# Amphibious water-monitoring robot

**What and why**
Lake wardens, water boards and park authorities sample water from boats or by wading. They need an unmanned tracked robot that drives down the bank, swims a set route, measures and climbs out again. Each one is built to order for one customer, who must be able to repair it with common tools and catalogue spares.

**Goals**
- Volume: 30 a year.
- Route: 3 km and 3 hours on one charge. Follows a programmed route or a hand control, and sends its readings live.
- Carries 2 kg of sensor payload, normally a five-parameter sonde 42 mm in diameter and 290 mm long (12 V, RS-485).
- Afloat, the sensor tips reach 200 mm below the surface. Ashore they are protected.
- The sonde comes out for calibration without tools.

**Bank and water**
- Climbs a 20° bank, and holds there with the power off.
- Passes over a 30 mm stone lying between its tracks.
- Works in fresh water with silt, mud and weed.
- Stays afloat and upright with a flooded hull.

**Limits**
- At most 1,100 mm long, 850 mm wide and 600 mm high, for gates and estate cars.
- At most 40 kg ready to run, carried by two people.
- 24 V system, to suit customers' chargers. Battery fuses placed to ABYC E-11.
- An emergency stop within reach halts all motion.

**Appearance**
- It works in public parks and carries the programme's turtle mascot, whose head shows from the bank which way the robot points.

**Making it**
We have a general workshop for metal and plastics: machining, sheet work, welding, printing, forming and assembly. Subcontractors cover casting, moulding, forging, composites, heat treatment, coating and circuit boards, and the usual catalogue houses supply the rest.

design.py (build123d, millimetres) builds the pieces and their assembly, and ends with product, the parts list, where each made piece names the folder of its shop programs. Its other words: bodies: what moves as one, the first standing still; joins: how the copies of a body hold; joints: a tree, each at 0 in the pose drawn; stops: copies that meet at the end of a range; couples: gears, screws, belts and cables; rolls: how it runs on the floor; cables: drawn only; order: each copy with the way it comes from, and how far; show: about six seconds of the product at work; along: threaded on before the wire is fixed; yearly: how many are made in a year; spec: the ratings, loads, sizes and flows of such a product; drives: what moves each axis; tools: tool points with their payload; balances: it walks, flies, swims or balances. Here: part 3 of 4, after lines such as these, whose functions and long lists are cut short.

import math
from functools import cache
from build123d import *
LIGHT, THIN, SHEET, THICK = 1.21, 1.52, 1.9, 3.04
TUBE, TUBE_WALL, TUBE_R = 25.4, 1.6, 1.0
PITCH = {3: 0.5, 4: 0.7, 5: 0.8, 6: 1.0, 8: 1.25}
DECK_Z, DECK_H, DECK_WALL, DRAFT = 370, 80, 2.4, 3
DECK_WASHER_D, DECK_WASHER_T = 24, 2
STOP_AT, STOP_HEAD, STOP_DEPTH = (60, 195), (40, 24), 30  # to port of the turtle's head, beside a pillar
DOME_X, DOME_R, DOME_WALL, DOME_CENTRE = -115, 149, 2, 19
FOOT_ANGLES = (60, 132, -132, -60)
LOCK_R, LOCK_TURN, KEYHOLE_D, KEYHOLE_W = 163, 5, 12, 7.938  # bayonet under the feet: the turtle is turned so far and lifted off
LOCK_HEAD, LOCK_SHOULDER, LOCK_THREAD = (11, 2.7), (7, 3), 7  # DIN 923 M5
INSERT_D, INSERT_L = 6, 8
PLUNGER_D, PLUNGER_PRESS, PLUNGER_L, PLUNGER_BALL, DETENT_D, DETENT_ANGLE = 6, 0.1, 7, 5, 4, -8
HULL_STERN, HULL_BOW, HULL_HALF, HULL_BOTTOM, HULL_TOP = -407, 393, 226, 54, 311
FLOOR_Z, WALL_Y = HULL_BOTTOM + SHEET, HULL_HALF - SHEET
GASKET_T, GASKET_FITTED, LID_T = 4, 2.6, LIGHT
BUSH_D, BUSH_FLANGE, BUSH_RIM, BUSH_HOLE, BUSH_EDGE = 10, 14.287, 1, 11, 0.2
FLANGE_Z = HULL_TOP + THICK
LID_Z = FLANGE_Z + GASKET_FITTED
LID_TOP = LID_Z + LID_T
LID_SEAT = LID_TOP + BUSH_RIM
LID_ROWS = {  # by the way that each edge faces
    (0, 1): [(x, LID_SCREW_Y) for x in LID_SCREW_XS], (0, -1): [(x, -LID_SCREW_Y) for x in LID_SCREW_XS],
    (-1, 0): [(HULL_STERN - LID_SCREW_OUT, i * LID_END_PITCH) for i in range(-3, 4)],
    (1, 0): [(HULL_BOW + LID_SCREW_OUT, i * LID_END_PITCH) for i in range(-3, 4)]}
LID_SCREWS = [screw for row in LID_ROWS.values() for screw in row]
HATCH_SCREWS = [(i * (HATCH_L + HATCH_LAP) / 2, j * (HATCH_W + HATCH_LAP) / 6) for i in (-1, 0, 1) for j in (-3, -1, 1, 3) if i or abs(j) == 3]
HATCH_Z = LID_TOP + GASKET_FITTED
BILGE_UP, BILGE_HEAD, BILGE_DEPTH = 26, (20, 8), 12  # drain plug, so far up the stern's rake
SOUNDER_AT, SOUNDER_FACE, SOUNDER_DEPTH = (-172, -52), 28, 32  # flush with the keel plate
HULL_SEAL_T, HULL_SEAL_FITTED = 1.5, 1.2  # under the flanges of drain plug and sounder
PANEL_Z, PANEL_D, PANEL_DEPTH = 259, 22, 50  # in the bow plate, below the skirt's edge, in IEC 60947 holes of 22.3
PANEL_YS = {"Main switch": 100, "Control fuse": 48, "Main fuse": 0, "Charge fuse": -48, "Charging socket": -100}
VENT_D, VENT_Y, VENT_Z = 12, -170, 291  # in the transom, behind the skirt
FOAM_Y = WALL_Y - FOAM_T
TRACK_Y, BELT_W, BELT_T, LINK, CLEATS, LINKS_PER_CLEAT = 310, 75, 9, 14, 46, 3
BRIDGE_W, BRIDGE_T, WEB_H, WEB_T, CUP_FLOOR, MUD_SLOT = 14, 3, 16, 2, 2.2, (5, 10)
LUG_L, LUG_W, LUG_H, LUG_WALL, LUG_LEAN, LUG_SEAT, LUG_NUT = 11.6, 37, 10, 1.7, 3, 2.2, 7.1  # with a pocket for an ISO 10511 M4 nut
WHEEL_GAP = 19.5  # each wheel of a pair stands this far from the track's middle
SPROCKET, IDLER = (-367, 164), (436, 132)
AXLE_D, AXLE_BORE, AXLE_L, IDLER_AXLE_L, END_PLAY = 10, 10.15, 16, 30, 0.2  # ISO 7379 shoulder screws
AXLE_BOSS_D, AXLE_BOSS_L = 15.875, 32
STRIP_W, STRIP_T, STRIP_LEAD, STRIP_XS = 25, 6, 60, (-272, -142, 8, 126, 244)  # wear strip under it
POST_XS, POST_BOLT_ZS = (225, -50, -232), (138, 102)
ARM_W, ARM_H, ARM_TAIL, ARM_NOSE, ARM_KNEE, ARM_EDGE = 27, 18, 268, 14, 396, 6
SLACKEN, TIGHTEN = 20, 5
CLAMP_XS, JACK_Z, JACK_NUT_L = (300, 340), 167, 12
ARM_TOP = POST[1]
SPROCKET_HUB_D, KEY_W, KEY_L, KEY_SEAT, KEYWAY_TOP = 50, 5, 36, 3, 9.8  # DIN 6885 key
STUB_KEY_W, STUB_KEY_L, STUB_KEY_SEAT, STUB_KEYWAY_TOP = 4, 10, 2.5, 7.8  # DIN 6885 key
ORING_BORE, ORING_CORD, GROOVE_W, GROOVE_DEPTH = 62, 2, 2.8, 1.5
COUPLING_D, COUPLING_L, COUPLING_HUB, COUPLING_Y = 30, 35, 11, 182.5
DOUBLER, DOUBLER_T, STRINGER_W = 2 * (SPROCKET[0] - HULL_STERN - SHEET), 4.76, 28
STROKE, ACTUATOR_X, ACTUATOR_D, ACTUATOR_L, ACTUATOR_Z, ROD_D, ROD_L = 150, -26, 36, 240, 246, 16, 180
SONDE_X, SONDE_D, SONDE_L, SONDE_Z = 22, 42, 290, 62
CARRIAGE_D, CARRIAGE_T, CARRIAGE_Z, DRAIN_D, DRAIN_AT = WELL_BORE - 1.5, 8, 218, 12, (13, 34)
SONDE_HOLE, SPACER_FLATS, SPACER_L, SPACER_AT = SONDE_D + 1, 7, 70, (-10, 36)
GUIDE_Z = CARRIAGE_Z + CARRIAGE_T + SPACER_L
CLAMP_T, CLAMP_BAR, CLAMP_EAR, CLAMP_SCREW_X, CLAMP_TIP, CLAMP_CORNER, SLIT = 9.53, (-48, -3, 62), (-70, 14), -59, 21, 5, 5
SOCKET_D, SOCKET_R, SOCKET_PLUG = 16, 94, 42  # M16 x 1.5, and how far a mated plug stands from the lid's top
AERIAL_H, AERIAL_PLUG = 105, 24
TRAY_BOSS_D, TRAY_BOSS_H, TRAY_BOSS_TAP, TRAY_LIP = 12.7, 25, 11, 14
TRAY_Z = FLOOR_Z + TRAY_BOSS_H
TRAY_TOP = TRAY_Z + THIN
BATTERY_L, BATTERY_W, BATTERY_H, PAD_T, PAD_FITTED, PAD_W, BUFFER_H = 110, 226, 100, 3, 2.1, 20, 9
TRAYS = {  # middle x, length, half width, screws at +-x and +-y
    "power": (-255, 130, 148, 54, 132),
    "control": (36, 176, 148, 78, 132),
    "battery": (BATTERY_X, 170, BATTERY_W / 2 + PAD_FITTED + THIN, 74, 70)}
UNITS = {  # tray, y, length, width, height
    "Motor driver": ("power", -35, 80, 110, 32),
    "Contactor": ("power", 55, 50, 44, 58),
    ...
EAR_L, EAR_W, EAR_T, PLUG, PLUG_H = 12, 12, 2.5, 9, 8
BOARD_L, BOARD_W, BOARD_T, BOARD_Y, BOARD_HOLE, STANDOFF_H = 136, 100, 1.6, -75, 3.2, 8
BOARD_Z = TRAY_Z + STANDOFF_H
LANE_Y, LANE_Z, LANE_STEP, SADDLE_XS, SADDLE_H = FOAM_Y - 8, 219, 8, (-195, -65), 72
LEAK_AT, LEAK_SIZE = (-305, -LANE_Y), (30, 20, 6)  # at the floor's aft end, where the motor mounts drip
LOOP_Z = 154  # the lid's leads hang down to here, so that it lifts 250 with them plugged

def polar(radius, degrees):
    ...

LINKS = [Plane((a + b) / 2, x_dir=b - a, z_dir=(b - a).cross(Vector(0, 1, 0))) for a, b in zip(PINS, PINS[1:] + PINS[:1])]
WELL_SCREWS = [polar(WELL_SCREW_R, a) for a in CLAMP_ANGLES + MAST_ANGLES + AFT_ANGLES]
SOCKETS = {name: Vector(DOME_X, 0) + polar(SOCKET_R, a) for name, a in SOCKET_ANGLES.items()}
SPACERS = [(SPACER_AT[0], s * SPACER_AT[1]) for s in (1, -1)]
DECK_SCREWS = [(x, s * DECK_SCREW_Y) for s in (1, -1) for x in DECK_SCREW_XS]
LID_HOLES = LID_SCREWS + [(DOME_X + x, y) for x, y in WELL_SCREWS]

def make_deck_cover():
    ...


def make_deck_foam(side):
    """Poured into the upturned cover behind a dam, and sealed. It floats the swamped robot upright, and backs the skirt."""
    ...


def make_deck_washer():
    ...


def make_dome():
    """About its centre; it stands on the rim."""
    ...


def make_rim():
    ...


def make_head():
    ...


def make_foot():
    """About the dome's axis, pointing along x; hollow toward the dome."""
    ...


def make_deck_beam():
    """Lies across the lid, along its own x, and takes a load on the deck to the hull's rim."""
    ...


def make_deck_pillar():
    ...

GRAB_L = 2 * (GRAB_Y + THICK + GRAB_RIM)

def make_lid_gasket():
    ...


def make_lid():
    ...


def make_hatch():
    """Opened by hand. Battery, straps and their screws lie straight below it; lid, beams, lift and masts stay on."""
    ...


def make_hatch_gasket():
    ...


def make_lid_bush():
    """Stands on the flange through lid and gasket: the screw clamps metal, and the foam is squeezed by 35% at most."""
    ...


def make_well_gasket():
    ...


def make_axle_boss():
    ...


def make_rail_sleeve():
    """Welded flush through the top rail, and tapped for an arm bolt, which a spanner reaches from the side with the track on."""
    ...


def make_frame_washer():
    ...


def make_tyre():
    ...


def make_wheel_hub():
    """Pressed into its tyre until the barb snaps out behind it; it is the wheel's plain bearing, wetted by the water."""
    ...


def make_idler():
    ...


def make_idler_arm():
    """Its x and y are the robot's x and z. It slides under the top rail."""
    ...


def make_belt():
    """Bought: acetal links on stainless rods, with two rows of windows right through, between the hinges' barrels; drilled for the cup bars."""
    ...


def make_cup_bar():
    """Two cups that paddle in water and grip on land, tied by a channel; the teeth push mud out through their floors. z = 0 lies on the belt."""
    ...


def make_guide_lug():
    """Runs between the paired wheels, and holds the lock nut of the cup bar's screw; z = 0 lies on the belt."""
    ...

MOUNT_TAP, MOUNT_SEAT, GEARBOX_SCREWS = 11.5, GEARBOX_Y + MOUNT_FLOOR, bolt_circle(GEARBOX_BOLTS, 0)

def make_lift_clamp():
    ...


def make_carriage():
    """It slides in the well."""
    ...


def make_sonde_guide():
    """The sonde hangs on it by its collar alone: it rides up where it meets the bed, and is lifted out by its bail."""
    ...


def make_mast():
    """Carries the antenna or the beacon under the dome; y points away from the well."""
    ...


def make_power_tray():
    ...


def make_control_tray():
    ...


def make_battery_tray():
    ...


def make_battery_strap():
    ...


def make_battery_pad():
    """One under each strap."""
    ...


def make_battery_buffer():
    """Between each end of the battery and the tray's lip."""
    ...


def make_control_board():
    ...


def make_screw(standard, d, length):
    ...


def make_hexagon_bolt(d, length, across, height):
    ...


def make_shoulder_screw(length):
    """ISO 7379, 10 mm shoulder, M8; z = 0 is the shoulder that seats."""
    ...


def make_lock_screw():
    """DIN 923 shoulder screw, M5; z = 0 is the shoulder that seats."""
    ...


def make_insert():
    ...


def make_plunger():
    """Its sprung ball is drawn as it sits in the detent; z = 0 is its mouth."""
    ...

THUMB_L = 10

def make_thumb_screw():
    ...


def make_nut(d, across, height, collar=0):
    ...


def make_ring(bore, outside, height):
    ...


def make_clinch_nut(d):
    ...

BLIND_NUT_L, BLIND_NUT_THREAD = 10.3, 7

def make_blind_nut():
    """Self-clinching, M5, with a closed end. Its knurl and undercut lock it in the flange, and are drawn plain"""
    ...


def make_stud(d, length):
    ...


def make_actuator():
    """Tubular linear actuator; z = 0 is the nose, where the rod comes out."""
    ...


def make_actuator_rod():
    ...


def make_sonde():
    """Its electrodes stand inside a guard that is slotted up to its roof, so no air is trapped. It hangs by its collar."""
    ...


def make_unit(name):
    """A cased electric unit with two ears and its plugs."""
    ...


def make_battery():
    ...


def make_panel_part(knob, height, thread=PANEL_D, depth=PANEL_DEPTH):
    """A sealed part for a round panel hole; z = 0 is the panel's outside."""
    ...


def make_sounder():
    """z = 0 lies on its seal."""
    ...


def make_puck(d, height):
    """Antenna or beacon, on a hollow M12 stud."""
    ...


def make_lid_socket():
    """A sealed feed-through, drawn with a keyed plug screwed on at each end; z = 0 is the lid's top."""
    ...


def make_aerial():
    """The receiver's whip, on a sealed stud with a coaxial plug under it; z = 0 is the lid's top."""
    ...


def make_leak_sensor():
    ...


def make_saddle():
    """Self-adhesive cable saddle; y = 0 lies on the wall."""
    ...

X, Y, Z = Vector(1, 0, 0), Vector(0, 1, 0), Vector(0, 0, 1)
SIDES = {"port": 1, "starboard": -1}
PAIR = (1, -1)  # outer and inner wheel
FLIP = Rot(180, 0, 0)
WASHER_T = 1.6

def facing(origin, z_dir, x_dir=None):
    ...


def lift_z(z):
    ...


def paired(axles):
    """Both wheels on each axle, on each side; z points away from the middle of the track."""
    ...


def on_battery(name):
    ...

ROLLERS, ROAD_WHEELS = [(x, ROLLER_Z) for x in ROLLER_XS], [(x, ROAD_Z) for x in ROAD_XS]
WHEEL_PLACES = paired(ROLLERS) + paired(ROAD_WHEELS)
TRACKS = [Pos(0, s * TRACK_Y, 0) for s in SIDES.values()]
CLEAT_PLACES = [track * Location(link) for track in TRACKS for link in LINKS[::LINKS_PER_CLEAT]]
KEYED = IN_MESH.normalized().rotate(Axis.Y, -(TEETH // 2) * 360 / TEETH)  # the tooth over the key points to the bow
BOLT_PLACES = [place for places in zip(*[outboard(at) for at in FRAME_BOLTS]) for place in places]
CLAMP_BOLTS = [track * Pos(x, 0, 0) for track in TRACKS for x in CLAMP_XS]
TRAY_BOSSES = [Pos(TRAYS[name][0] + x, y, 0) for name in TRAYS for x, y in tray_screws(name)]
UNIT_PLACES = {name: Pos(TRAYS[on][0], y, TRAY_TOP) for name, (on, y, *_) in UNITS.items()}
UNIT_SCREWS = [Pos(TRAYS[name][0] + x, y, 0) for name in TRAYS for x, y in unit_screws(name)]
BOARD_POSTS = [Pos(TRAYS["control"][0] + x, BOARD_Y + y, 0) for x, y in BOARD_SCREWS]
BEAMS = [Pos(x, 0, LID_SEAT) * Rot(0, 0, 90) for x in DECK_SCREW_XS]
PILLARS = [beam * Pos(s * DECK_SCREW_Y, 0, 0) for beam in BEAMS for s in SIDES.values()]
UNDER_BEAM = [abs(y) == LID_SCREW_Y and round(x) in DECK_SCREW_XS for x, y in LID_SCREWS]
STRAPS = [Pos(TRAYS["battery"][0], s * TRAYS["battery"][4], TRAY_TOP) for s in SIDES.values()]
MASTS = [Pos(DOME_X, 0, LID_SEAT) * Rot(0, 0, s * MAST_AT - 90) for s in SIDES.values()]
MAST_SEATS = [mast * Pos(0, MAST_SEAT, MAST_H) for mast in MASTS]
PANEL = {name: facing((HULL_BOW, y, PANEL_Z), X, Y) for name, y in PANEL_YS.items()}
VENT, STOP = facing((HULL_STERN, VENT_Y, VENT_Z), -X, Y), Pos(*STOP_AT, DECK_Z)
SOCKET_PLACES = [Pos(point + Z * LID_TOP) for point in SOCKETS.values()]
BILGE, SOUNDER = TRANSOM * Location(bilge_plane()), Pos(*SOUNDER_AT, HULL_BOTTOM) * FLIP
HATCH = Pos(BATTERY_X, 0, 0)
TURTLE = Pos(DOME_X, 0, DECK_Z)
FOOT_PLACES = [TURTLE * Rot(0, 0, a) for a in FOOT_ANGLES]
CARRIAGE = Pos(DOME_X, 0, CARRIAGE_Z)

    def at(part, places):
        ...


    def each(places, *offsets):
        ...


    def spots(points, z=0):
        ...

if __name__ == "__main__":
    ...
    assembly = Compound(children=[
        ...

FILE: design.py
        *at(make_axle_boss(), each(WHEEL_PLACES[::2], lift_z(-AXLE_BOSS_L / 2))),  # Axle boss
        *at(make_rail_sleeve(), each(CLAMP_BOLTS, lift_z(ARM_TOP))),  # Rail sleeve
        *at(make_frame_washer(), each(BOLT_PLACES, lift_z(TRACK_Y + TUBE / 2))),  # Frame washer
        *at(make_screw("ISO7380", 6, 16), each(BOLT_PLACES, lift_z(TRACK_Y + TUBE / 2 + SHEET))),  # Frame screw
        *at(make_tyre(), paired(ROLLERS)),  # Roller tyre
        *at(make_tyre(), paired(ROAD_WHEELS)),  # Road tyre
        *at(make_wheel_hub(), WHEEL_PLACES),  # Wheel hub
        *at(make_shoulder_screw(AXLE_L), each(WHEEL_PLACES, lift_z(AXLE_BOSS_L / 2))),  # Wheel axle
        *at(make_idler_arm(), each(TRACKS, Rot(90, 0, 0))),  # Idler arm
        *at(make_idler(), paired([IDLER])),  # Idler
        *at(make_shoulder_screw(IDLER_AXLE_L), each(paired([IDLER]), lift_z(ARM_W / 2))),  # Idler axle
        *at(make_hexagon_bolt(6, 35, 10, 4), each(CLAMP_BOLTS, lift_z(ARM_TOP - ARM_H - WASHER_T) * FLIP)),  # Arm bolt
        *at(make_ring(6.4, 12, WASHER_T), each(CLAMP_BOLTS, lift_z(ARM_TOP - ARM_H) * FLIP)),  # Arm washer
        *at(make_hexagon_bolt(6, 75, 10, 4), each(TRACKS, facing((POST_XS[0] - TUBE / 2, 0, JACK_Z), -X))),  # Jack screw
        *at(make_nut(6, 10, 5.2, 1.8), each(TRACKS, facing((POST_XS[0] + TUBE / 2 + END_PLAY, 0, JACK_Z), X))),  # Jack nut

        *at(make_belt(), TRACKS),  # Track belt
        *at(make_cup_bar(), each(CLEAT_PLACES, lift_z(BELT_T / 2))),  # Cup bar
        *at(make_guide_lug(), each(CLEAT_PLACES, FLIP * lift_z(BELT_T / 2))),  # Guide lug
        *at(make_screw("ISO7380", 4, 20), each(CLEAT_PLACES, lift_z(BELT_T / 2 + BRIDGE_T))),  # Cup screw
        *at(make_nut(4, 7, 3.2, 1.8), each(CLEAT_PLACES, FLIP * lift_z(BELT_T / 2 + LUG_SEAT) * Rot(0, 0, 30))),  # Cup nut

        Pos(TRAYS["power"][0], 0, TRAY_Z) * make_power_tray(),  # Power tray-1
        Pos(TRAYS["control"][0], 0, TRAY_Z) * make_control_tray(),  # Control tray-1
        Pos(TRAYS["battery"][0], 0, TRAY_Z) * make_battery_tray(),  # Battery tray-1
        *at(make_screw("ISO7380", 5, 10), each(TRAY_BOSSES[:8], lift_z(TRAY_TOP)) + each(TRAY_BOSSES[8:], lift_z(TRAY_TOP + THIN))),  # Tray screw
        *at(make_clinch_nut(4), each(UNIT_SCREWS, lift_z(TRAY_Z) * FLIP)),  # Tray nut
        *at(make_screw("ISO7380", 4, 8), each(UNIT_SCREWS, lift_z(TRAY_TOP + EAR_T))),  # Unit screw
        UNIT_PLACES["Motor driver"] * make_unit("Motor driver"),  # Motor driver-1
        UNIT_PLACES["Contactor"] * make_unit("Contactor"),  # Contactor-1
        UNIT_PLACES["Receiver"] * make_unit("Receiver"),  # Receiver-1
        UNIT_PLACES["Computer"] * make_unit("Computer"),  # Computer-1
        UNIT_PLACES["Modem"] * make_unit("Modem"),  # Modem-1
        UNIT_PLACES["Inertial unit"] * make_unit("Inertial unit"),  # Inertial unit-1

        *at(make_ring(3, 4.2, STANDOFF_H), each(BOARD_POSTS, lift_z(TRAY_Z))),  # Standoff
        Pos(TRAYS["control"][0], BOARD_Y, BOARD_Z) * make_control_board(),  # Control board-1
        *at(make_screw("ISO7380", 3, 6), each(BOARD_POSTS, lift_z(BOARD_Z + BOARD_T))),  # Board screw
        *at(make_battery_pad(), STRAPS),  # Battery pad
        *at(make_battery_buffer(), [facing((TRAYS["battery"][0], s * (BATTERY_W / 2 + PAD_FITTED), TRAY_Z + TRAY_LIP - BUFFER_H / 2), Y * -s, X) for s in PAIR]),  # Battery buffer
        Pos(TRAYS["battery"][0], 0, TRAY_TOP + PAD_FITTED) * make_battery(),  # Battery-1
        *at(make_battery_strap(), each(STRAPS, Rot(0, 0, 90))),  # Battery strap
        Pos(*LEAK_AT, FLOOR_Z) * make_leak_sensor(),  # Leak sensor-1
        *at(make_saddle(), [Pos(x, s * FOAM_Y, LANE_Z) * Rot(0, 0, 90 + 90 * s) for s in SIDES.values() for x in SADDLE_XS]),  # Cable saddle
        PANEL["Main switch"] * make_panel_part(22, 18),  # Main switch-1
        PANEL["Charging socket"] * make_panel_part(26, 12),  # Charging socket-1
        PANEL["Main fuse"] * make_panel_part(20, 14),  # Main fuse-1
        PANEL["Control fuse"] * make_panel_part(20, 14),  # Control fuse-1
        PANEL["Charge fuse"] * make_panel_part(20, 14),  # Charge fuse-1
        STOP * make_panel_part(*STOP_HEAD, PANEL_D, STOP_DEPTH),  # Stop button-1
        VENT * make_panel_part(17, 9, VENT_D, 12),  # Vent-1
        *at(make_ring(PANEL_D, SOUNDER_FACE, HULL_SEAL_T), [BILGE, SOUNDER]),  # Hull seal
        BILGE * lift_z(HULL_SEAL_FITTED) * make_panel_part(*BILGE_HEAD, PANEL_D, BILGE_DEPTH),  # Drain plug-1
        SOUNDER * lift_z(HULL_SEAL_FITTED) * make_sounder(),  # Depth sounder-1
        *at(make_nut(PANEL_D, 27, 4), each([*PANEL.values(), BILGE, SOUNDER], lift_z(-SHEET) * FLIP) + [STOP * lift_z(-DECK_WALL) * FLIP]),  # Panel nut
        *at(make_nut(VENT_D, 18, 6), each([VENT] + MAST_SEATS, lift_z(-SHEET) * FLIP)),  # Stud nut

        lift_z(FLANGE_Z) * make_lid_gasket(),  # Lid gasket-1
        Pos(DOME_X, 0, FLANGE_Z) * make_well_gasket(),  # Well gasket-1
        lift_z(LID_Z) * make_lid(),  # Lid-1
        SOCKET_PLACES[0] * make_lid_socket(),  # Sonde socket-1
        SOCKET_PLACES[1] * make_lid_socket(),  # Lid socket-1
        SOCKET_PLACES[2] * make_lid_socket(),  # Beacon socket-1
        SOCKET_PLACES[3] * make_lid_socket(),  # Stop socket-1
        SOCKET_PLACES[4] * make_lid_socket(),  # Antenna socket-1
        SOCKET_PLACES[5] * make_aerial(),  # Aerial-1
        *at(make_nut(SOCKET_D, 22, 4), each(SOCKET_PLACES, lift_z(-LID_T) * FLIP)),  # Socket nut
        *at(make_lid_bush(), spots(LID_HOLES, FLANGE_Z) + each([HATCH], *spots(HATCH_SCREWS, LID_TOP))),  # Lid bush
        *at(make_blind_nut(), each(each([HATCH], *spots(HATCH_SCREWS, LID_Z)), FLIP)),  # Hatch nut
        HATCH * lift_z(LID_TOP) * make_hatch_gasket(),  # Hatch gasket-1
        HATCH * lift_z(HATCH_Z) * make_hatch(),  # Hatch-1
        *at(make_thumb_screw(), each([HATCH], *spots(HATCH_SCREWS, HATCH_Z + LID_T + BUSH_RIM))),  # Hatch screw
        *at(make_deck_beam(), BEAMS),  # Deck beam
        *at(make_stud(5, 10), PILLARS),  # Beam stud
        *at(make_deck_pillar(), each(PILLARS, lift_z(THIN))),  # Deck pillar
        *at(make_screw("ISO7380", 5, 12), [Pos(x, y, LID_SEAT + THIN * under) for (x, y), under in zip(LID_SCREWS, UNDER_BEAM)]),  # Lid screw
        *at(make_screw("ISO7380", 5, 12), each([Pos(DOME_X, 0)], *spots(WELL_SCREWS[6:], LID_SEAT))),  # Well screw

        Pos(DOME_X, 0, LID_SEAT) * make_lift_clamp(),  # Lift clamp-1
        *at(make_screw("ISO4762", 5, 22), each([Pos(DOME_X, 0)], *spots(WELL_SCREWS[:2], LID_SEAT + CLAMP_T))),  # Clamp screw
        facing((DOME_X + CLAMP_SCREW_X, -CLAMP_EAR[1], LID_SEAT + CLAMP_T / 2), -Y) * make_screw("ISO4762", 4, 25),  # Pinch screw-1
        Pos(DOME_X + ACTUATOR_X, 0, ACTUATOR_Z) * make_actuator(),  # Lift actuator-1
        CARRIAGE * Pos(ACTUATOR_X, 0, CARRIAGE_T) * make_actuator_rod(),  # Lift rod-1
        CARRIAGE * make_carriage(),  # Carriage-1
        *at(make_nut(4, SPACER_FLATS, SPACER_L), each([CARRIAGE], *spots(SPACERS, CARRIAGE_T))),  # Guide spacer
        Pos(DOME_X, 0, GUIDE_Z) * make_sonde_guide(),  # Sonde guide-1
        *at(make_screw("ISO7380", 4, 16), each(each([CARRIAGE], *spots(SPACERS)), FLIP, lift_z(SPACER_L + 2 * CARRIAGE_T))),  # Guide screw
        CARRIAGE * Pos(ACTUATOR_X, 0, 0) * FLIP * make_ring(6.4, 18, WASHER_T),  # Rod washer-1
        CARRIAGE * Pos(ACTUATOR_X, 0, -WASHER_T) * FLIP * make_screw("ISO4762", 6, 25),  # Rod screw-1
        Pos(DOME_X + SONDE_X, 0, SONDE_Z) * make_sonde(),  # Sonde-1
        *at(make_mast(), MASTS),  # Mast
        *at(make_screw("ISO7380", 5, 14), each([Pos(DOME_X, 0)], *spots(WELL_SCREWS[2:6], LID_SEAT + SHEET))),  # Mast screw
        MAST_SEATS[0] * make_puck(46, 16),  # Antenna-1
        MAST_SEATS[1] * make_puck(36, 34),  # Beacon-1

        lift_z(DECK_Z - DECK_H) * make_deck_cover(),  # Deck cover-1
        lift_z(DECK_Z - DECK_H) * make_deck_foam(1),  # Port deck foam-1
        lift_z(DECK_Z - DECK_H) * make_deck_foam(-1),  # Starboard deck foam-1
        *at(make_deck_washer(), spots(DECK_SCREWS, DECK_Z)),  # Deck washer
        *at(make_screw("ISO7380", 5, 12), spots(DECK_SCREWS, DECK_Z + DECK_WASHER_T)),  # Deck screw
        TURTLE * make_rim(),  # Rim-1
        TURTLE * lift_z(DOME_CENTRE) * make_dome(),  # Dome-1
        TURTLE * make_head(),  # Head-1
        *at(make_foot(), FOOT_PLACES),  # Foot
        *at(make_insert(), each(FOOT_PLACES, Pos(LOCK_R, 0) * FLIP)),  # Foot insert
        *at(make_lock_screw(), each(FOOT_PLACES, Pos(LOCK_R, 0) * FLIP)),  # Turtle screw
        *at(make_plunger(), each(FOOT_PLACES, Pos(*polar(LOCK_R, DETENT_ANGLE)))),  # Ball plunger
    ])


# ---------------------------------------------------------------- the product

def copies(piece, count, first=1):
    return [f"{piece}-{first + i}" for i in range(count)]


def of_side(piece, count, n):
    return copies(piece, count, n * count + 1)


def made(name, material, finish, **more):
    return {name: {"folder": name.lower().replace(" ", "_"), "material": material, "finish": finish, **more}}


def bought(name, what, material="stainless steel 316", finish="stainless steel", **more):
    return {name: {"bought": what, "material": material, "finish": finish, **more}}


def thread(male, d, start, end, pitch=None):
    return {"male": male, "d": d, "pitch": pitch or PITCH[d], "from": list(start), "to": list(end)}


def along_z(male, d, z0, z1, pitch=None):
    return [thread(male, d, (0, 0, z0), (0, 0, z1), pitch)]


def panel_fuse(name, amps):
    return bought(name, f"panel fuse holder with screw cap and {amps} A fuse 10x38, IP67, 22 mm", "PA6", BLACK_PLASTIC, grams=35, threads=along_z(True, PANEL_D, 0, -10, 1))


def coded_socket(name, coding, poles, rating):
    return bought(name, f"M12 feed-through connector with its two plugs, {coding}-coded, {poles} poles, {rating}, IP68", "PA6", BLACK_PLASTIC, grams=35,
                  threads=along_z(True, SOCKET_D, 0, -10, 1.5))


SHEET_METAL, BAR, PROFILE, STAINLESS, ACETAL = "aluminium 5052-H32", "aluminium 6061-T6", "aluminium 6063-T6", "stainless steel 316", "acetal (POM)"
SHAFT_STEEL, TRACK_PLASTIC = "stainless steel 420", "PA6-GF30"
BLACK, BLACK_PLASTIC, BLACK_STEEL = "#121214 paint", "#151517 plastic", "blackened steel"
WHITE, CREAM, BRIGHT = "#f4f0e8 paint", "#e9dcc0 plastic", "aluminium"
LARGE_WASHER = "large washer ISO 7093 M6, 6.4x18x1.6"
BLIND_NUT = "blind self-clinching nut M5, closed end"
DRIVE_RATED, DRIVE_PEAK = 6, 12
GEARMOTOR = "brushless DC gear motor 24 V 150 W, 3600 rpm, NEMA 23 x 76, with Hall sensors, 52 mm planetary 20:1, spring-applied brake 0.4 N m 24 V 6 W and encoder"
DECK_FOAM = "two-part closed-cell polyurethane buoyancy foam, 32 kg/m3, 6.3 litres, poured in place and sealed"
ACTUATOR = "tubular linear actuator 24 V 10 W, 150 mm stroke, 50 N, 10 mm/s, IP67, with limit switches and 10k position potentiometer"
# Screws and pillars in metal are set with medium thread locker, and each jack nut with the permanent grade; the screws of deck, hatch and battery straps are greased instead.
PIECES = {
    **made("Deck cover", "ABS", "#23264a paint"), **made("Deck washer", ACETAL, BLACK_PLASTIC),
    **made("Dome", "acrylic", "#3fd012 plastic"), **made("Rim", "ABS", WHITE), **made("Head", "ABS", WHITE), **made("Foot", "ASA", WHITE),
    **made("Deck beam", SHEET_METAL, BRIGHT), **made("Deck pillar", BAR, BRIGHT), **made("Lid bush", BAR, BRIGHT),
    **made("Hull rib", SHEET_METAL, BLACK), **made("Hull shell", SHEET_METAL, BLACK), **made("Transom", SHEET_METAL, BLACK),
    **made("Bow plate", SHEET_METAL, BLACK), **made("Hull flange", SHEET_METAL, BLACK), **made("Well", PROFILE, BLACK),
    **made("Well flange", SHEET_METAL, BLACK), **made("Frame boss", BAR, BLACK), **made("Tray boss", BAR, BLACK),
    **made("Doubler", SHEET_METAL, BLACK), **made("Stringer", SHEET_METAL, BLACK),
    **made("Side foam", "foam", "#8fb4d0 plastic"), **made("Bow foam", "foam", "#8fb4d0 plastic"),
    **made("Keel plate", SHEET_METAL, BLACK), **made("Grab ear", SHEET_METAL, BLACK), **made("Grab bar", BAR, BLACK),
    **made("Hatch", SHEET_METAL, BRIGHT), **made("Hatch gasket", "foam", "black rubber"),
    **made("Lid", SHEET_METAL, BRIGHT), **made("Lid gasket", "foam", "black rubber"), **made("Well gasket", "foam", "black rubber"),
    **made("Bearing housing", BAR, BLACK), **made("Drive shaft", SHAFT_STEEL, "stainless steel"), **made("Motor mount", BAR, BRIGHT),
    **made("Sprocket hub", BAR, BLACK), **made("Sprocket ring", ACETAL, BLACK_PLASTIC),
    **made("Sprocket disc", ACETAL, "#6c6a64 plastic"), **made("Disc backing", ACETAL, BLACK_PLASTIC),
    **made("Top rail", BAR, BLACK), **made("Lower rail", BAR, BLACK), **made("Post", BAR, BLACK), **made("Jack post", BAR, BLACK), **made("Rail sleeve", BAR, BLACK),
    **made("Axle boss", BAR, BLACK), **made("Frame washer", STAINLESS, "stainless steel"),
    **made("Idler arm", BAR, BLACK, threads=[thread(False, 6, (ARM_TAIL, JACK_Z, 0), (ARM_TAIL + JACK_NUT_L, JACK_Z, 0))]),
    **made("Rail cap", SHEET_METAL, BLACK), **made("Wear strip", "HDPE", BLACK_PLASTIC),
    **made("Roller tyre", "HDPE", CREAM, folder="tyre"), **made("Road tyre", "HDPE", "#33312e plastic", folder="tyre"), **made("Wheel hub", ACETAL, "#4d443e plastic"),
    **made("Idler", ACETAL, "#f2ecdc plastic"), **made("Cup bar", TRACK_PLASTIC, BLACK_PLASTIC), **made("Guide lug", TRACK_PLASTIC, BLACK_PLASTIC),
    **made("Power tray", SHEET_METAL, BRIGHT), **made("Control tray", SHEET_METAL, BRIGHT), **made("Battery tray", SHEET_METAL, BRIGHT),
    **made("Battery strap", SHEET_METAL, BRIGHT), **made("Battery pad", "foam", "black rubber"), **made("Battery buffer", "foam", "black rubber"),
    **made("Control board", "FR4", "green plastic"),
    **made("Lift clamp", BAR, BRIGHT), **made("Mast", SHEET_METAL, BRIGHT),
    **made("Carriage", ACETAL, "white plastic"), **made("Sonde guide", ACETAL, "white plastic"),

    **bought("Track belt", f"open-grid modular conveyor belt, hinge driven, {LINK} mm pitch, {BELT_W} wide, {CLEATS * LINKS_PER_CLEAT} acetal links on stainless rods", ACETAL, BLACK_PLASTIC, grams=1030),
    **bought("Gearmotor", GEARMOTOR, "mild steel S235", "zinc steel", grams=1600,
             threads=[thread(False, 5, (x, y, 0), (x, y, -10)) for x, y in GEARBOX_SCREWS]),
    **bought("Gearmotor shaft", GEARMOTOR, "steel C45", "steel", grams=55),
    **bought("Coupling hub", "jaw coupling hub, size 14, 12.5 N m, aluminium, bore 12 with 4 mm keyway", "aluminium 7075-T6", BRIGHT,
             threads=[thread(False, 4, (COUPLING_D / 2, 0, COUPLING_HUB / 2), (STUB_KEYWAY_TOP, 0, COUPLING_HUB / 2))]),
    **bought("Coupling spider", "jaw coupling spider, size 14, 98 Shore A", "TPU", "red plastic", grams=4),
    **bought("Bearing outer ring", "BEARING 6002", "stainless steel 420"), **bought("Bearing inner ring", "BEARING 6002", "stainless steel 420"),
    **bought("Lip seal", "radial shaft seal DIN 3760 15x30x7, NBR, stainless spring", "rubber NBR", "black rubber", grams=5),
    **bought("Seal guard", "ISO7089 M16"), **bought("V-ring", "V-ring seal VA-15, NBR", "rubber NBR", "black rubber", grams=1),
    **bought("Housing O-ring", f"ORING {ORING_BORE}x{ORING_CORD}", "rubber NBR", "black rubber"),
    **bought("Circlip", "circlip DIN 471 15x1", "stainless spring steel 301", flexible=True),
    **bought("Bearing clip", "circlip DIN 472 32x1.2", "stainless spring steel 301", flexible=True),
    **bought("Bonded seal", "bonded sealing washer M5, 5.7x9x1, stainless with NBR lip"),
    **bought("Key", f"parallel key DIN 6885 A 5x5x{KEY_L}"), **bought("Coupling key", f"parallel key DIN 6885 B 4x4x{STUB_KEY_L}", "steel C45", "steel"),
    **bought("Wheel axle", f"shoulder screw ISO 7379 10x{AXLE_L} M8", finish=BLACK_STEEL, threads=along_z(True, 8, 0, -13)),
    **bought("Idler axle", f"shoulder screw ISO 7379 10x{IDLER_AXLE_L} M8", finish=BLACK_STEEL, threads=along_z(True, 8, 0, -13)),
    **bought("Housing screw", "ISO4762 M5x25", finish=BLACK_STEEL), **bought("Gearbox screw", "ISO4762 M5x14"),
    **bought("Coupling screw", "ISO4026 M4x6"), **bought("Ring screw", "ISO4762 M5x16", finish=BLACK_STEEL),
    **bought("Disc washer", LARGE_WASHER), **bought("Rod washer", LARGE_WASHER), **bought("Disc screw", "ISO7380 M6x12"),
    **bought("Frame screw", "ISO7380 M6x16", finish=BLACK_STEEL), **bought("Arm bolt", "ISO4017 M6x35"), **bought("Arm washer", "ISO7089 M6"),
    **bought("Strip screw", "countersunk self-tapping screw ISO 7050 ST4.2x13", threads=along_z(True, 4.2, -2.1, -13, -1.4)), **bought("Jack screw", "ISO4017 M6x75"), **bought("Jack nut", "ISO7040 M6"),
    **bought("Cup screw", "ISO7380 M4x20", finish=BLACK_STEEL), **bought("Cup nut", "ISO10511 M4"),
    **bought("Turtle screw", "slotted pan head shoulder screw DIN 923 M5x3", threads=along_z(True, 5, 0, -LOCK_THREAD)),
    **bought("Foot insert", f"INSERT M5x{INSERT_L}", "brass C360", "brass"), **bought("Ball plunger", "press-fit spring ball plunger 6x7, 6.5 to 13 N", grams=1),
    **bought("Port deck foam", DECK_FOAM, "foam", BLACK, grams=220), **bought("Starboard deck foam", DECK_FOAM, "foam", BLACK, grams=220),
    **bought("Hatch nut", BLIND_NUT, threads=along_z(False, 5, -0.9, BLIND_NUT_THREAD)),
    **bought("Hatch screw", f"thumb screw M5x{THUMB_L}, stainless, with 20 mm nylon knob", finish=BLACK_PLASTIC, grams=5, threads=along_z(True, 5, 0, -THUMB_L)),
    **bought("Guide spacer", f"hexagon spacer M4x{SPACER_L}, female at both ends", BAR, BRIGHT, threads=along_z(False, 4, 0, 12) + along_z(False, 4, SPACER_L, SPACER_L - 12)),
    **bought("Guide screw", "ISO7380 M4x16"), **bought("Bar plug", "ribbed rubber end plug for 3/4 inch round tube", "rubber EPDM", "black rubber", grams=2),
    **bought("Hull seal", f"flat sealing washer {PANEL_D}x{SOUNDER_FACE}x{HULL_SEAL_T}, NBR", "rubber NBR", "black rubber"),
    **bought("Drain plug", "boat drain socket with captive screw plug on an O-ring, IP68, 22 mm", "PA6", BLACK_PLASTIC, grams=10, threads=along_z(True, PANEL_D, 0, -10, 1)),
    **bought("Depth sounder", "flush through-hull echo sounder 12 V 0.5 W, RS-485, 0.1 to 6 m, IP68, 22 mm", "PA6", BLACK_PLASTIC, grams=35, threads=along_z(True, PANEL_D, 0, -10, 1)),
    **bought("Flange nut", "CLINCH M5"), **bought("Beam stud", "STUD M5x10"), **bought("Tray nut", "CLINCH M4"), **bought("Standoff", "STANDOFF M3x8"),
    **bought("Well nut", BLIND_NUT, threads=along_z(False, 5, -0.9, BLIND_NUT_THREAD)),
    **bought("Tray screw", "ISO7380 M5x10"), **bought("Unit screw", "ISO7380 M4x8"), **bought("Board screw", "ISO7380 M3x6"),
    **bought("Lid screw", "ISO7380 M5x12"), **bought("Well screw", "ISO7380 M5x12"), **bought("Mast screw", "ISO7380 M5x14"), **bought("Deck screw", "ISO7380 M5x12", finish=BLACK_STEEL),
    **bought("Clamp screw", "ISO4762 M5x22"), **bought("Pinch screw", "ISO4762 M4x25"), **bought("Rod screw", "ISO4762 M6x25"),
    **coded_socket("Sonde socket", "A", 8, "30 V 2 A"), **coded_socket("Lid socket", "A", 5, "60 V 4 A"),
    **coded_socket("Beacon socket", "B", 5, "60 V 4 A"), **coded_socket("Stop socket", "T", 4, "63 V 12 A"),
    **bought("Antenna socket", "twin coaxial feed-through connector with its two plugs, 50 ohm, IP68", "PA6", BLACK_PLASTIC, grams=35, threads=along_z(True, SOCKET_D, 0, -10, 1.5)),
    **bought("Aerial", "whip antenna 2.4 GHz, IP67, M16 stud with SMA socket", "ABS", BLACK_PLASTIC, grams=25, threads=along_z(True, SOCKET_D, 0, -10, 1.5)),
    **bought("Socket nut", "lock nut M16x1.5", "PA6", BLACK_PLASTIC, threads=along_z(False, SOCKET_D, 0, 4, 1.5)),
    **bought("Panel nut", "panel nut M22x1", "PA6", BLACK_PLASTIC, threads=along_z(False, PANEL_D, 0, 4, 1)),
    **bought("Stud nut", "ISO4035 M12x1.5"),
    **bought("Main switch", "key switch 30 V 5 A, IP67, 22 mm", "PA6", BLACK_PLASTIC, grams=40, threads=along_z(True, PANEL_D, 0, -10, 1)),
    **bought("Charging socket", "charging socket 30 V 10 A with shrouded contacts and cap, IP67, 22 mm", "PA6", BLACK_PLASTIC, grams=30, threads=along_z(True, PANEL_D, 0, -10, 1)),
    **bought("Stop button", "latching emergency stop button 24 V 3 A, 40 mm mushroom, IP67, 22 mm, with moulded lead", "PA6", "red plastic", grams=35, threads=along_z(True, PANEL_D, 0, -10, 1)),
    **bought("Vent", "membrane vent plug M12x1.5, IP68", "PA6", BLACK_PLASTIC, grams=4, threads=along_z(True, VENT_D, 0, -10, 1.5)),
    **bought("Battery", "lithium-ion battery pack 24 V 20 Ah, 40 A, with protection board and thermistor", "ABS", "#2a5fb0 plastic", grams=3100),
    **bought("Motor driver", "two-channel brushless motor driver 24 V 2 x 25 A with current limit and braking", BAR, "#30343a paint", grams=260),
    **bought("Contactor", "contactor 50 A, coil 24 V 3 W", "PA6", "grey plastic", grams=160),
    **panel_fuse("Main fuse", 30), **panel_fuse("Control fuse", 5), **panel_fuse("Charge fuse", 10),
    **bought("Receiver", "hand-control radio receiver 2.4 GHz with SMA socket, 5 V 0.3 W", "ABS", BLACK_PLASTIC, grams=15),
    **bought("Computer", "single-board computer in a finned case, 24 V 8 W", BAR, BRIGHT, grams=220),
    **bought("Modem", "mobile-data modem with satellite receiver, USB 5 V 2 W", "ABS", "grey plastic", grams=80),
    **bought("Inertial unit", "nine-axis inertial unit, USB 5 V 0.3 W", "ABS", "orange plastic", grams=15),
    **bought("Leak sensor", "self-adhesive water leak sensor 5 V", "ABS", "white plastic", grams=5),
    **bought("Cable saddle", "self-adhesive cable saddle", "PA6", "white plastic", grams=5),
    **bought("Antenna", "satellite and mobile-data puck antenna, M12 stud", "ABS", BLACK_PLASTIC, grams=45, threads=along_z(True, VENT_D, 0, -10, 1.5)),
    **bought("Beacon", "flashing beacon lamp 24 V 2 W, white LED, M12 stud", "PC", "white plastic", grams=35, threads=along_z(True, VENT_D, 0, -10, 1.5)),
    **bought("Lift actuator", ACTUATOR, BAR, BRIGHT, grams=480),
    **bought("Lift rod", ACTUATOR, grams=120, threads=along_z(False, 6, 0, 18)),
    **bought("Sonde", "water-quality sonde 12 V 1 W, RS-485: temperature, pH, oxygen, conductivity, chlorophyll-a; with stop collar and bail", BAR, "#2b6f9e paint", grams=700),
}


def put(names, way, travel):
    return {"put": [names] if isinstance(names, str) else list(names), "from": [round(v, 6) for v in Vector(way).normalized()], "travel": travel}


def first(*names):
    return {"put": list(names)}


def group(name, *steps):
    return {"group": name, "steps": list(steps)}


def hinge(name, on, point, axis=Y, **more):
    return {"name": name, "type": "hinge", "on": on, "moves": name, "at": list(point), "axis": list(axis), **more}


def wheels_of(n):
    """Each wheel on side n: its joint, tyre, number among hubs and axles, axle (x, z), and whether it is the outer (1) or inner (-1) one."""
    side, found = list(SIDES)[n], []
    for row, (kind, tyre_name, axles) in enumerate((("roller", "Roller tyre", ROLLERS), ("road wheel", "Road tyre", ROAD_WHEELS))):
        for i, (axle, k) in enumerate((axle, k) for axle in axles for k in PAIR):
            number = 6 * n + i + 1
            found.append((f"{side} {'outer' if k > 0 else 'inner'} {kind} {i // 2 + 1}", f"{tyre_name}-{number}", 12 * row + number, axle, k))
    return found


BODIES, JOINTS, JOINS, COUPLES, STOPS, DRIVES = {"hull": ["Hull shell-1"]}, [], [], [], [], []
DRIVE_ORDER, TRACK_ORDER = [], []
for n, (side, s) in enumerate(SIDES.items()):
    def one(piece):
        return f"{piece}-{n + 1}"

    def some(piece, count):
        return of_side(piece, count, n)

    out, drive, tension, jack = Y * s, f"{side} drive", f"{side} tensioner", f"{side} jack"
    rings, hubs, idlers, idler_axles = some("Sprocket ring", 2), some("Coupling hub", 2), some("Idler", 2), some("Idler axle", 2)
    inner_rings, outer_rings, seals = some("Bearing inner ring", 2), some("Bearing outer ring", 2), some("Lip seal", 2)
    hub_keys, hub_screws, stringers = some("Coupling key", 2), some("Coupling screw", 2), some("Stringer", 2)
    posts, wheels = [one("Jack post"), f"Post-{n + 1}", f"Post-{n + 3}"], wheels_of(n)
    upper_bosses, lower_bosses = some("Axle boss", 3), of_side("Axle boss", 3, n + 2)

    BODIES[drive] = [*map(one, ("Drive shaft", "Gearmotor shaft", "Coupling spider", "V-ring", "Circlip", "Key", "Sprocket hub", "Disc backing", "Sprocket disc", "Disc washer", "Disc screw")),
                     *rings, *hubs, *inner_rings, *hub_keys, *hub_screws, *some("Ring screw", 8)]
    BODIES[tension], BODIES[jack] = [one("Idler arm"), *idler_axles], [one("Jack screw"), one("Jack nut")]
    JOINTS += [hinge(drive, "hull", (SPROCKET[0], s * TRACK_Y, SPROCKET[1])),
               hinge(jack, "hull", (POST_XS[0], s * TRACK_Y, JACK_Z), X, range=[-360 * TIGHTEN / PITCH[6], 360 * SLACKEN / PITCH[6]]),
               {"name": tension, "type": "slide", "on": "hull", "moves": tension, "at": [CLAMP_XS[0], s * TRACK_Y, ARM_TOP], "axis": [1, 0, 0], "range": [-SLACKEN, TIGHTEN]}]
    # The arm's two bolts are slackened for this and tightened after, and the belt goes slack or taut with it
    COUPLES.append({"follows": tension, "drive": jack, "ratio": -PITCH[6] / 360, "between": [one("Idler arm"), one("Jack screw")]})
    STOPS += [{"joint": tension, "at": end, "between": [one("Idler arm"), some("Arm bolt", 2)[1]]} for end in (-SLACKEN, TIGHTEN)]
    # 0.4 N m x 20 x 0.8 at the sprocket; the driver's current limit sets the peak. Without power the brake holds 8 N m there; a 20 degree bank asks 2.5
    DRIVES.append({"joint": drive, "by": [one("Gearmotor"), one("Gearmotor shaft")], "rated": DRIVE_RATED, "peak": DRIVE_PEAK, "speed": 1080, "brake": True})
    for idler, k in zip(idlers, PAIR):
        name = f"{side} {'outer' if k > 0 else 'inner'} idler"
        BODIES[name] = [idler]
        JOINTS.append(hinge(name, tension, (IDLER[0], s * (TRACK_Y + k * WHEEL_GAP), IDLER[1])))
        COUPLES.append({"follows": name, "drive": drive, "between": [idler, rings[k < 0]], "belt": one("Track belt")})
    for name, tyre_copy, number, (x, z), k in wheels:
        BODIES[name] = [tyre_copy, f"Wheel hub-{number}"]
        JOINTS.append(hinge(name, "hull", (x, s * (TRACK_Y + k * WHEEL_GAP), z)))
        JOINS += [[f"Wheel hub-{number}", tyre_copy, how] for how in ("press", "snap")]
        COUPLES.append({"follows": name, "drive": drive, "between": [tyre_copy, rings[k < 0]], "belt": one("Track belt")})

    # TIG welds, all round
    JOINS += [[post, one(rail), "weld"] for post in posts for rail in ("Top rail", "Lower rail")]
    JOINS += [[boss, one("Top rail"), "weld"] for boss in [*upper_bosses, *some("Rail sleeve", 2), one("Rail cap")]] + [[boss, one("Lower rail"), "weld"] for boss in lower_bosses]
    JOINS += [[boss, rib, "weld"] for boss, rib in zip(some("Frame boss", 4), some("Hull rib", 2) * 2)]
    JOINS += [[stringer, other, "weld"] for stringer in stringers for other in ("Hull shell-1", "Transom-1", some("Hull rib", 2)[1], one("Doubler"))]
    JOINS += [[one("Doubler"), other, "weld"] for other in ("Hull shell-1", "Transom-1")]
    JOINS += [[ring, one("Drive shaft"), "press"] for ring in inner_rings] + [[seal, one("Bearing housing"), "press"] for seal in seals]
    JOINS += [[one("Seal guard"), one("Bearing housing"), "glue"], [one("V-ring"), one("Drive shaft"), "press"]]
    JOINS += [[one("Circlip"), one("Drive shaft"), "snap"], [one("Bearing clip"), one("Bearing housing"), "snap"]]

    # Motor and bearing cartridge are each built on the bench. The motor goes down into the hull ahead of its line, in between the stringers, and aft.
    DRIVE_ORDER += [
        group(f"{side} gearmotor", first(one("Gearmotor"), one("Gearmotor shaft")), put(hub_keys[1], KEYED, 6), put(hubs[1], out, 14), put(hub_screws[1], KEYED, 10),
              put(one("Coupling spider"), out, 14), put(one("Motor mount"), out, 35), put(some("Gearbox screw", 4), out, 52)),
        {"put": [f"@{side} gearmotor"], "path": [list(out * -2), [75, 0, 0], list(out * -STRINGER_W), [0, 0, 220]]},
        group(f"{side} shaft", first(one("Drive shaft")), put([inner_rings[0], outer_rings[0]], -out, 30), put([inner_rings[1], outer_rings[1]], out, 106)),
        group(f"{side} cartridge", first(one("Bearing housing")), put(f"@{side} shaft", -out, 140), put(one("Bearing clip"), -out, 15),
              put(seals[0], out, 95), put(seals[1], out, 90), put(one("Seal guard"), out, 85), put(one("V-ring"), out, 82),
              put(one("Housing O-ring"), -out, 30), put(one("Circlip"), out, 80), put(one("Key"), KEYED, 10),
              put(hub_keys[0], KEYED, 6), put(hubs[0], -out, 14), put(hub_screws[0], KEYED, 10)),
        put(f"@{side} cartridge", out, 35), put(some("Bonded seal", 4), out, 40), put(some("Housing screw", 4), out, 40)]
    TRACK_ORDER += [
        group(f"{side} sprocket", first(one("Sprocket hub")), put(rings[1], -out, 14), put(some("Ring screw", 8)[4:], -out, 18)),
        put(f"@{side} sprocket", out, 78)]
    TRACK_ORDER += [group(f"{name} wheel", first(tyre_copy), put(f"Wheel hub-{number}", out * k, 24)) for name, tyre_copy, number, _, k in wheels]

    def fit_wheels(which):
        chosen = [(name, number) for name, _, number, _, k in wheels if k == which]
        return [put([f"@{name} wheel" for name, _ in chosen] + [idlers[which < 0]], out * which, 25),
                put([f"Wheel axle-{number}" for _, number in chosen] + [idler_axles[which < 0]], out * which, 45)]

    # The belt goes on closed
    runs = {}  # cup bars that face the same way go on together
    for i, link in enumerate(LINKS[::LINKS_PER_CLEAT]):
        runs.setdefault(tuple(round(v, 6) for v in link.z_dir), []).append(n * CLEATS + i + 1)
    TRACK_ORDER += [
        group(f"{side} frame", first(one("Lower rail")), put(lower_bosses, out, 32), put(posts, Z, 10), put(one("Top rail"), Z, 10), put(upper_bosses, out, 32),
              put(some("Rail sleeve", 2), Z, 28), put(one("Rail cap"), Z, 10), put(one("Wear strip"), -Z, 10), put(some("Strip screw", len(STRIP_XS)), -Z, 16),
              put(one("Jack screw"), -X, 77), put(one("Jack nut"), X, 52), put(one("Idler arm"), X, 22),
              put(some("Arm washer", 2), -Z, 14), put(some("Arm bolt", 2), -Z, 37), *fit_wheels(-1)),
        put(f"@{side} frame", out, 60), put(some("Frame washer", 4), out, 10), put(some("Frame screw", 4), out, 18),
        group(f"{side} track", first(one("Track belt")), *[
            put([f"{piece}-{number}" for number in numbers], Vector(way) * sign, travel)
            for piece, sign, travel in (("Guide lug", -1, 5), ("Cup nut", -1, 9), ("Cup bar", 1, 5), ("Cup screw", 1, 24)) for way, numbers in runs.items()]),
        put(f"@{side} track", out, 90), *fit_wheels(1),
        put(rings[0], out, 25), put(some("Ring screw", 8)[:4], out, 25),
        put(one("Disc backing"), out, 14), put(one("Sprocket disc"), out, 10), put(one("Disc washer"), out, 10), put(one("Disc screw"), out, 14)]

BODIES["probe lift"] = ["Lift rod-1", "Carriage-1", "Rod washer-1", "Rod screw-1", "Sonde guide-1", *copies("Guide spacer", 2), *copies("Guide screw", 4), "Sonde-1"]
JOINTS.append({"name": "probe lift", "type": "slide", "on": "hull", "moves": "probe lift", "at": [DOME_X + ACTUATOR_X, 0, ACTUATOR_Z], "axis": [0, 0, -1], "range": [0, STROKE]})
DRIVES.append({"joint": "probe lift", "by": ["Lift actuator-1", "Lift rod-1"], "rated": 50, "peak": 100, "speed": 10, "brake": True})

FEET = copies("Foot", len(FOOT_ANGLES))
POWER_UNITS, CONTROL_UNITS = ([f"{name}-1" for name, (on, *_) in UNITS.items() if on == which] for which in ("power", "control"))
TRAY_NUTS = copies("Tray nut", len(UNIT_SCREWS))
TRAY_NUTS = {"Power tray-1": TRAY_NUTS[:2 * len(POWER_UNITS)], "Control tray-1": TRAY_NUTS[2 * len(POWER_UNITS):]}
FLANGE_NUTS, WELL_NUTS, PADS = copies("Flange nut", len(LID_SCREWS)), copies("Well nut", len(WELL_SCREWS)), copies("Battery pad", 2) + copies("Battery buffer", 2)
HATCH_NUTS, HATCH_BUSHES = copies("Hatch nut", len(HATCH_SCREWS)), copies("Lid bush", len(HATCH_SCREWS), len(LID_HOLES) + 1)
DECK_FOAMS = ["Port deck foam-1", "Starboard deck foam-1"]
# The hull is TIG welded, watertight
JOINS += [[name, "Hull shell-1", "weld"] for name in ["Transom-1", "Bow plate-1", "Hull flange-1", "Well-1", *copies("Frame boss", 8), *copies("Hull rib", 4), *copies("Tray boss", 12)]]
JOINS += [["Hull flange-1", "Transom-1", "weld"], ["Hull flange-1", "Bow plate-1", "weld"], ["Well flange-1", "Well-1", "weld"]]
JOINS += [["Keel plate-1", other, "weld"] for other in ("Hull shell-1", "Well-1")]

JOINS += [[ear, other, "weld"] for n, plate in enumerate(("Transom-1", "Bow plate-1")) for ear in copies("Grab ear", 2, 2 * n + 1) for other in (plate, "Hull flange-1", f"Grab bar-{n + 1}")]
JOINS += [[plug, f"Grab bar-{i // 2 + 1}", "press"] for i, plug in enumerate(copies("Bar plug", 4))]
JOINS += [[nut, "Hull flange-1", "press"] for nut in FLANGE_NUTS] + [[nut, "Well flange-1", "press"] for nut in WELL_NUTS]
JOINS += [[stud, f"Deck beam-{i // 2 + 1}", "press"] for i, stud in enumerate(copies("Beam stud", len(PILLARS)))]
JOINS += [[nut, name, "press"] for name, nuts in TRAY_NUTS.items() for nut in nuts] + [[post, "Control tray-1", "press"] for post in copies("Standoff", 6)]
JOINS += [[name, "Hull shell-1", "glue"] for name in [*copies("Side foam", 2), "Leak sensor-1"]]
JOINS += [["Bow foam-1", "Bow plate-1", "glue"], *([pad, "Battery tray-1", "glue"] for pad in PADS)]
JOINS += [[saddle, f"Side foam-{i // 2 + 1}", "glue"] for i, saddle in enumerate(copies("Cable saddle", 4))]
JOINS += [[name, "Rim-1", "glue"] for name in ["Dome-1", "Head-1", *FEET]] + [["Head-1", "Dome-1", "glue"]]
JOINS += [[f"{piece}-{i + 1}", foot, "press"] for piece in ("Foot insert", "Ball plunger") for i, foot in enumerate(FEET)]
JOINS += [[foam, "Deck cover-1", "glue"] for foam in DECK_FOAMS]
JOINS += [[nut, "Lid-1", "press"] for nut in HATCH_NUTS] + [[name, "Hatch-1", "glue"] for name in [*HATCH_BUSHES, "Hatch gasket-1"]]
JOINS += [["Lift clamp-1", "Lift actuator-1", "clamp"], ["Sonde-1", "Sonde guide-1", "rests"]]

ORDER = [
    first("Hull shell-1"), put(copies("Tray boss", 12), Z, 20), put(copies("Hull rib", 4), Z, 260),
    put(of_side("Frame boss", 4, 0), Y, 26), put(of_side("Frame boss", 4, 1), -Y, 26),
    group("well", first("Well-1"), put("Well flange-1", Z, 10), put(WELL_NUTS, -Z, 10)), put("@well", Z, 20), put("Keel plate-1", -Z, 10),
    put("Transom-1", -X, 10), put("Bow plate-1", X, 10), put("Doubler-1", -Y, 10), put("Doubler-2", Y, 10),
    put(of_side("Stringer", 2, 0), -Y, 45), put(of_side("Stringer", 2, 1), Y, 45), put("Hull flange-1", Z, 10),
    put(copies("Grab ear", 2), -X, 25), put(copies("Grab ear", 2, 3), X, 25), put(copies("Grab bar", 2), Y, GRAB_L),
    put(["Bar plug-1", "Bar plug-4"], Y, 15), put(["Bar plug-2", "Bar plug-3"], -Y, 15),
    *[{"put": [FLANGE_NUTS[LID_SCREWS.index(screw)] for screw in row], "path": [[0, 0, -3], list(Vector(way) * 50)]} for way, row in LID_ROWS.items()],
    put("Hull seal-1", Plane(BILGE).z_dir, 5), put("Drain plug-1", Plane(BILGE).z_dir, 15), {"put": [f"Panel nut-{len(PANEL) + 1}"], "path": [list(Plane(BILGE).z_dir * -15), [0, 0, 250]]},
    put("Hull seal-2", -Z, 45), put("Depth sounder-1", -Z, 45), {"put": [f"Panel nut-{len(PANEL) + 2}"], "path": [[0, 0, 35], [-30, 0, 0], [0, 0, 230]]},
    *DRIVE_ORDER, *TRACK_ORDER,
    put([f"{name}-1" for name in PANEL], X, 55), put(copies("Panel nut", len(PANEL)), -X, 55), put("Vent-1", -X, 15), put("Stud nut-1", X, 15),
    put(copies("Side foam", 2), Z, 260), {"put": ["Bow foam-1"], "path": [[-PANEL_DEPTH - 5, 0, 0], [0, 0, 170]]}, put(copies("Cable saddle", 4), Z, 150), put("Leak sensor-1", Z, 260),
    group("power tray", first("Power tray-1"), put(TRAY_NUTS["Power tray-1"], -Z, 10), put(POWER_UNITS, Z, 20), put(copies("Unit screw", 6), Z, 10)),
    group("control tray", first("Control tray-1"), put(TRAY_NUTS["Control tray-1"] + copies("Standoff", 6), -Z, 10), put([*CONTROL_UNITS, "Control board-1"], Z, 20),
          put(copies("Unit screw", 6, 7) + copies("Board screw", 6), Z, 10)),
    {"put": ["@control tray"], "path": [[0, 0, 20], [20, 0, 0], [0, 0, 240]]}, put(["@power tray", "Battery tray-1"], Z, 260), put(PADS, Z, 260), put("Battery-1", Z, 260),
    put(copies("Battery strap", 2), Z, 260), put(copies("Tray screw", 12), Z, 12),
    put(["Lid gasket-1", "Well gasket-1"], Z, 10),
    # The harness is plugged onto the lid's sockets while the lid is held up
    group("lid", first("Lid-1"), put(HATCH_NUTS, -Z, 10),
          put(["Sonde socket-1", "Lid socket-1", "Beacon socket-1", "Stop socket-1", "Antenna socket-1", "Aerial-1"], Z, 45), put(copies("Socket nut", len(SOCKETS)), -Z, 45)), put("@lid", Z, 50),
    put(copies("Lid bush", len(LID_HOLES)), Z, 10),
    group("hatch", first("Hatch-1"), put("Hatch gasket-1", -Z, 10), put(HATCH_BUSHES, Z, 10)), put("@hatch", Z, 10), put(copies("Hatch screw", len(HATCH_SCREWS)), Z, 12),
    *[group(f"beam {i + 1}", first(f"Deck beam-{i + 1}"), put(copies("Beam stud", 2, 2 * i + 1), -Z, 12), put(copies("Deck pillar", 2, 2 * i + 1), Z, 18))
      for i in range(len(BEAMS))],
    put([f"@beam {i + 1}" for i in range(len(BEAMS))], Z, 10), put(copies("Lid screw", len(LID_SCREWS)) + copies("Well screw", 2), Z, 32),
    group("carriage", first("Carriage-1"), put(copies("Guide spacer", 2), Z, 10), put(["Guide screw-1", "Guide screw-3"], -Z, 18),
          put("Sonde guide-1", Z, 10), put(["Guide screw-2", "Guide screw-4"], Z, 18)),
    group("lift", first("Lift actuator-1", "Lift rod-1"), put("Lift clamp-1", -Z, 112), put("Pinch screw-1", -Y, 27), put("@carriage", -Z, 85),
          put("Rod washer-1", -Z, 10), put("Rod screw-1", -Z, 32)),
    put("@lift", Z, 135), put(copies("Clamp screw", 2), Z, 32),
    put(copies("Mast", 2), Z, 10), put(copies("Mast screw", 4), Z, 18), put(["Antenna-1", "Beacon-1"], Z, 12), put(copies("Stud nut", 2, 2), -Z, 10), put("Sonde-1", Z, 290),
    group("deck", first("Deck cover-1"), {"put": DECK_FOAMS, "in_place": "poured"}, put("Stop button-1", Z, 35), put(f"Panel nut-{len(PANEL) + 3}", -Z, 35)),
    put("@deck", Z, 200), put(copies("Deck washer", 6), Z, 10), put(copies("Deck screw", 6), Z, 14),
    group("turtle", first("Rim-1"), put("Dome-1", Z, 10), put("Head-1", X, 40), *[put(foot, polar(1, a), 20) for foot, a in zip(FEET, FOOT_ANGLES)],
          put(copies("Foot insert", len(FEET)) + copies("Ball plunger", len(FEET)), -Z, 10), put(copies("Turtle screw", len(FEET)), -Z, 10)),
    put("@turtle", Z, 130) | {"turn": {"at": [DOME_X, 0, DECK_Z], "axis": [0, 0, 1], "angle": LOCK_TURN}},
]


def lead(d, colour, *corners):
    """A cable in the hull along these corners, each bent to 3.3 diameters."""
    corners = [Vector(p) for p in corners]
    ways = [(b - a).normalized() for a, b in zip(corners, corners[1:])]
    through = [(corners[0], ways[0])]
    for corner, a, b in zip(corners[1:], ways, ways[1:]):
        reach = 3.3 * d * math.tan(math.radians(a.get_angle(b)) / 2)
        through += [(corner - a * reach, a), (corner + b * reach, b)]
    through.append((corners[-1], ways[-1]))
    return {"d": d, "finish": f"{colour} rubber", "through": [["hull", list(p), list(way)] for p, way in through]}


def level(point, z):
    return Vector(*tuple(point)[:2], z)


def hop(a, b, z):
    return [a, level(a, z), level(b, z), b]


def to_wall(a, s, lane):
    """Up and across into a lane of the saddles: power runs along the port wall, signals along the starboard one."""
    z = LANE_Z + lane * LANE_STEP
    return [a, level(a, z), Vector(a.X, s * LANE_Y, z)]


def by_wall(a, b, s, lane):
    return to_wall(a, s, lane) + to_wall(b, s, lane)[::-1]


UPPER, LOWER = 6, -6  # the two terminals of a part in the bow plate


def from_panel(name, terminal, reach=25):
    """The first two corners from a terminal of a part in the bow plate."""
    return [Vector(HULL_BOW - PANEL_DEPTH - aft, PANEL_YS[name], PANEL_Z + terminal) for aft in (0, reach)]


def to_fuse(name):
    """Straight from the battery, less than 178 long (ABYC E-11)."""
    plug, terminal = on_battery(name), from_panel(name, LOWER)[0]
    return [plug, level(plug, terminal.Z), terminal]


def jumper(a, b):
    return from_panel(a, UPPER) + from_panel(b, UPPER)[::-1]


def under_lid(a, z, name, *way):
    """Up to z, along the way, and down through a service loop to a socket of the lid."""
    socket = level(SOCKETS[name], LID_TOP - (AERIAL_PLUG if name == "aerial" else SOCKET_PLUG))
    return [a, level(a, z), *(level(p, z) for p in way), level(way[-1], LOOP_Z), level(socket, LOOP_Z), socket]


def over_lid(name, z):
    """The first two corners from the plug on top of a socket."""
    return [level(SOCKETS[name], LID_TOP + SOCKET_PLUG), level(SOCKETS[name], z)]


def to_mast(name, seat):
    """From a socket into the stud of antenna or beacon."""
    stud = MAST_SEATS[seat].position - Z * 10
    between = (SOCKETS[name] + stud) / 2
    return [*over_lid(name, stud.Z), level(between, stud.Z), level(between, stud.Z - 35), stud - Z * 35, stud]


LIFT_PLUG = Vector(DOME_X + ACTUATOR_X - ACTUATOR_D / 2 - PLUG_H / 2, 0, ACTUATOR_Z + ACTUATOR_L - 30)
SONDE_PLUG = Vector(DOME_X + SONDE_X, 0, SONDE_Z + SONDE_L + 20)
SONDE_CABLE = lead(5, "blue", *over_lid("sonde", DECK_Z + 20))
SONDE_CABLE["through"] += [["hull", [DOME_X + 60, -12, DECK_Z + 105], [-0.8, 0.6, 0]], ["probe lift", list(SONDE_PLUG), [0, 0, -1]]]
STOP_LEAD = Vector(STOP_AT[0], STOP_AT[1] - PANEL_D / 2 + 1, DECK_Z - STOP_DEPTH + 8)
STOP_WAY = [(DOME_X - 45, 100), (DOME_X - 5, 150), (STOP_AT[0], 150)]  # slack, so that the deck lifts before it is unplugged
MAIN_OUT, SWITCH_OUT = from_panel("Main fuse", UPPER, 17), from_panel("Main switch", LOWER, 35)
CHARGE_BACK = from_panel("Charging socket", LOWER, 60)

# Supply rails; each of the three fuses sits in the bow plate, next to the battery, and is changed or pulled from outside
#   24 V, 30 A: battery, main fuse, contactor, motor driver; back to the battery on the black lead (4 mm2).
#   24 V, 3 A: battery, 5 A control fuse, main switch, control board (0.75 mm2); feeds computer, beacon and the stop circuit.
#   12 V and 5 V, 1 A each: converters on the control board; 12 V for sonde, sounder and controller, 5 V for encoders, receiver, lift potentiometer and leak sensor.
#   Charging, 8 A: charging socket, 10 A charge fuse, charge port of the battery's protection board (1.5 mm2).
# Loads and inputs
#   Track motors (16 A peak each): the brushless driver's two channels, each on one cable of three 1.5 mm2 phases and five screened Hall wires. It takes its orders from the board.
#   Stop circuit: the stop button feeds the lift's H-bridge and, through the board's enable relay, the plus side of contactor coil and brakes.
#   So the button cuts all three drives and lets the brakes close, while the computer stays on; the key and a lost controller also stop and hold the tracks.
#   Contactor coil (0.13 A) and brakes (0.25 A each): a low-side transistor and a PWM pin for the coil, and another for the brakes, pulsed to a mean of 24 V at most.
#   The contactor closes first, and the brakes open once the driver holds torque; they close again to park, with the driver alive.
#   Encoders, receiver and leak sensor: inputs of the control board. Beacon: its transistor.
#   Sonde and depth sounder: its RS-485 port. The lift goes down only as far as leaves 200 of water under the sonde, and comes up as the bed rises.
#   Lift: its H-bridge, and an analogue input for the potentiometer, which gives the depth and tells that the sonde is stowed before a landing.
#   Computer: serial line to the board; USB to modem and inertial unit. The modem's twin coaxial lead goes to the antenna, the receiver's to the aerial.
#   Sonde, lift, beacon, antenna and stop button are plugged on top of the lid, and the harness under it.
#   Each M12 plug fits its own socket only (IEC 61076-2-101 and -111): sonde A-coded with 8 poles, lift A-coded with 5, beacon B-coded, stop button T-coded.
#   Their poles are numbered as the pins of the board's sockets, and the spare ones stay open.
CABLES = [
    lead(4.5, "red", *to_fuse("Main fuse")), lead(2.5, "red", *to_fuse("Control fuse")), lead(3, "red", *to_fuse("Charge fuse")),
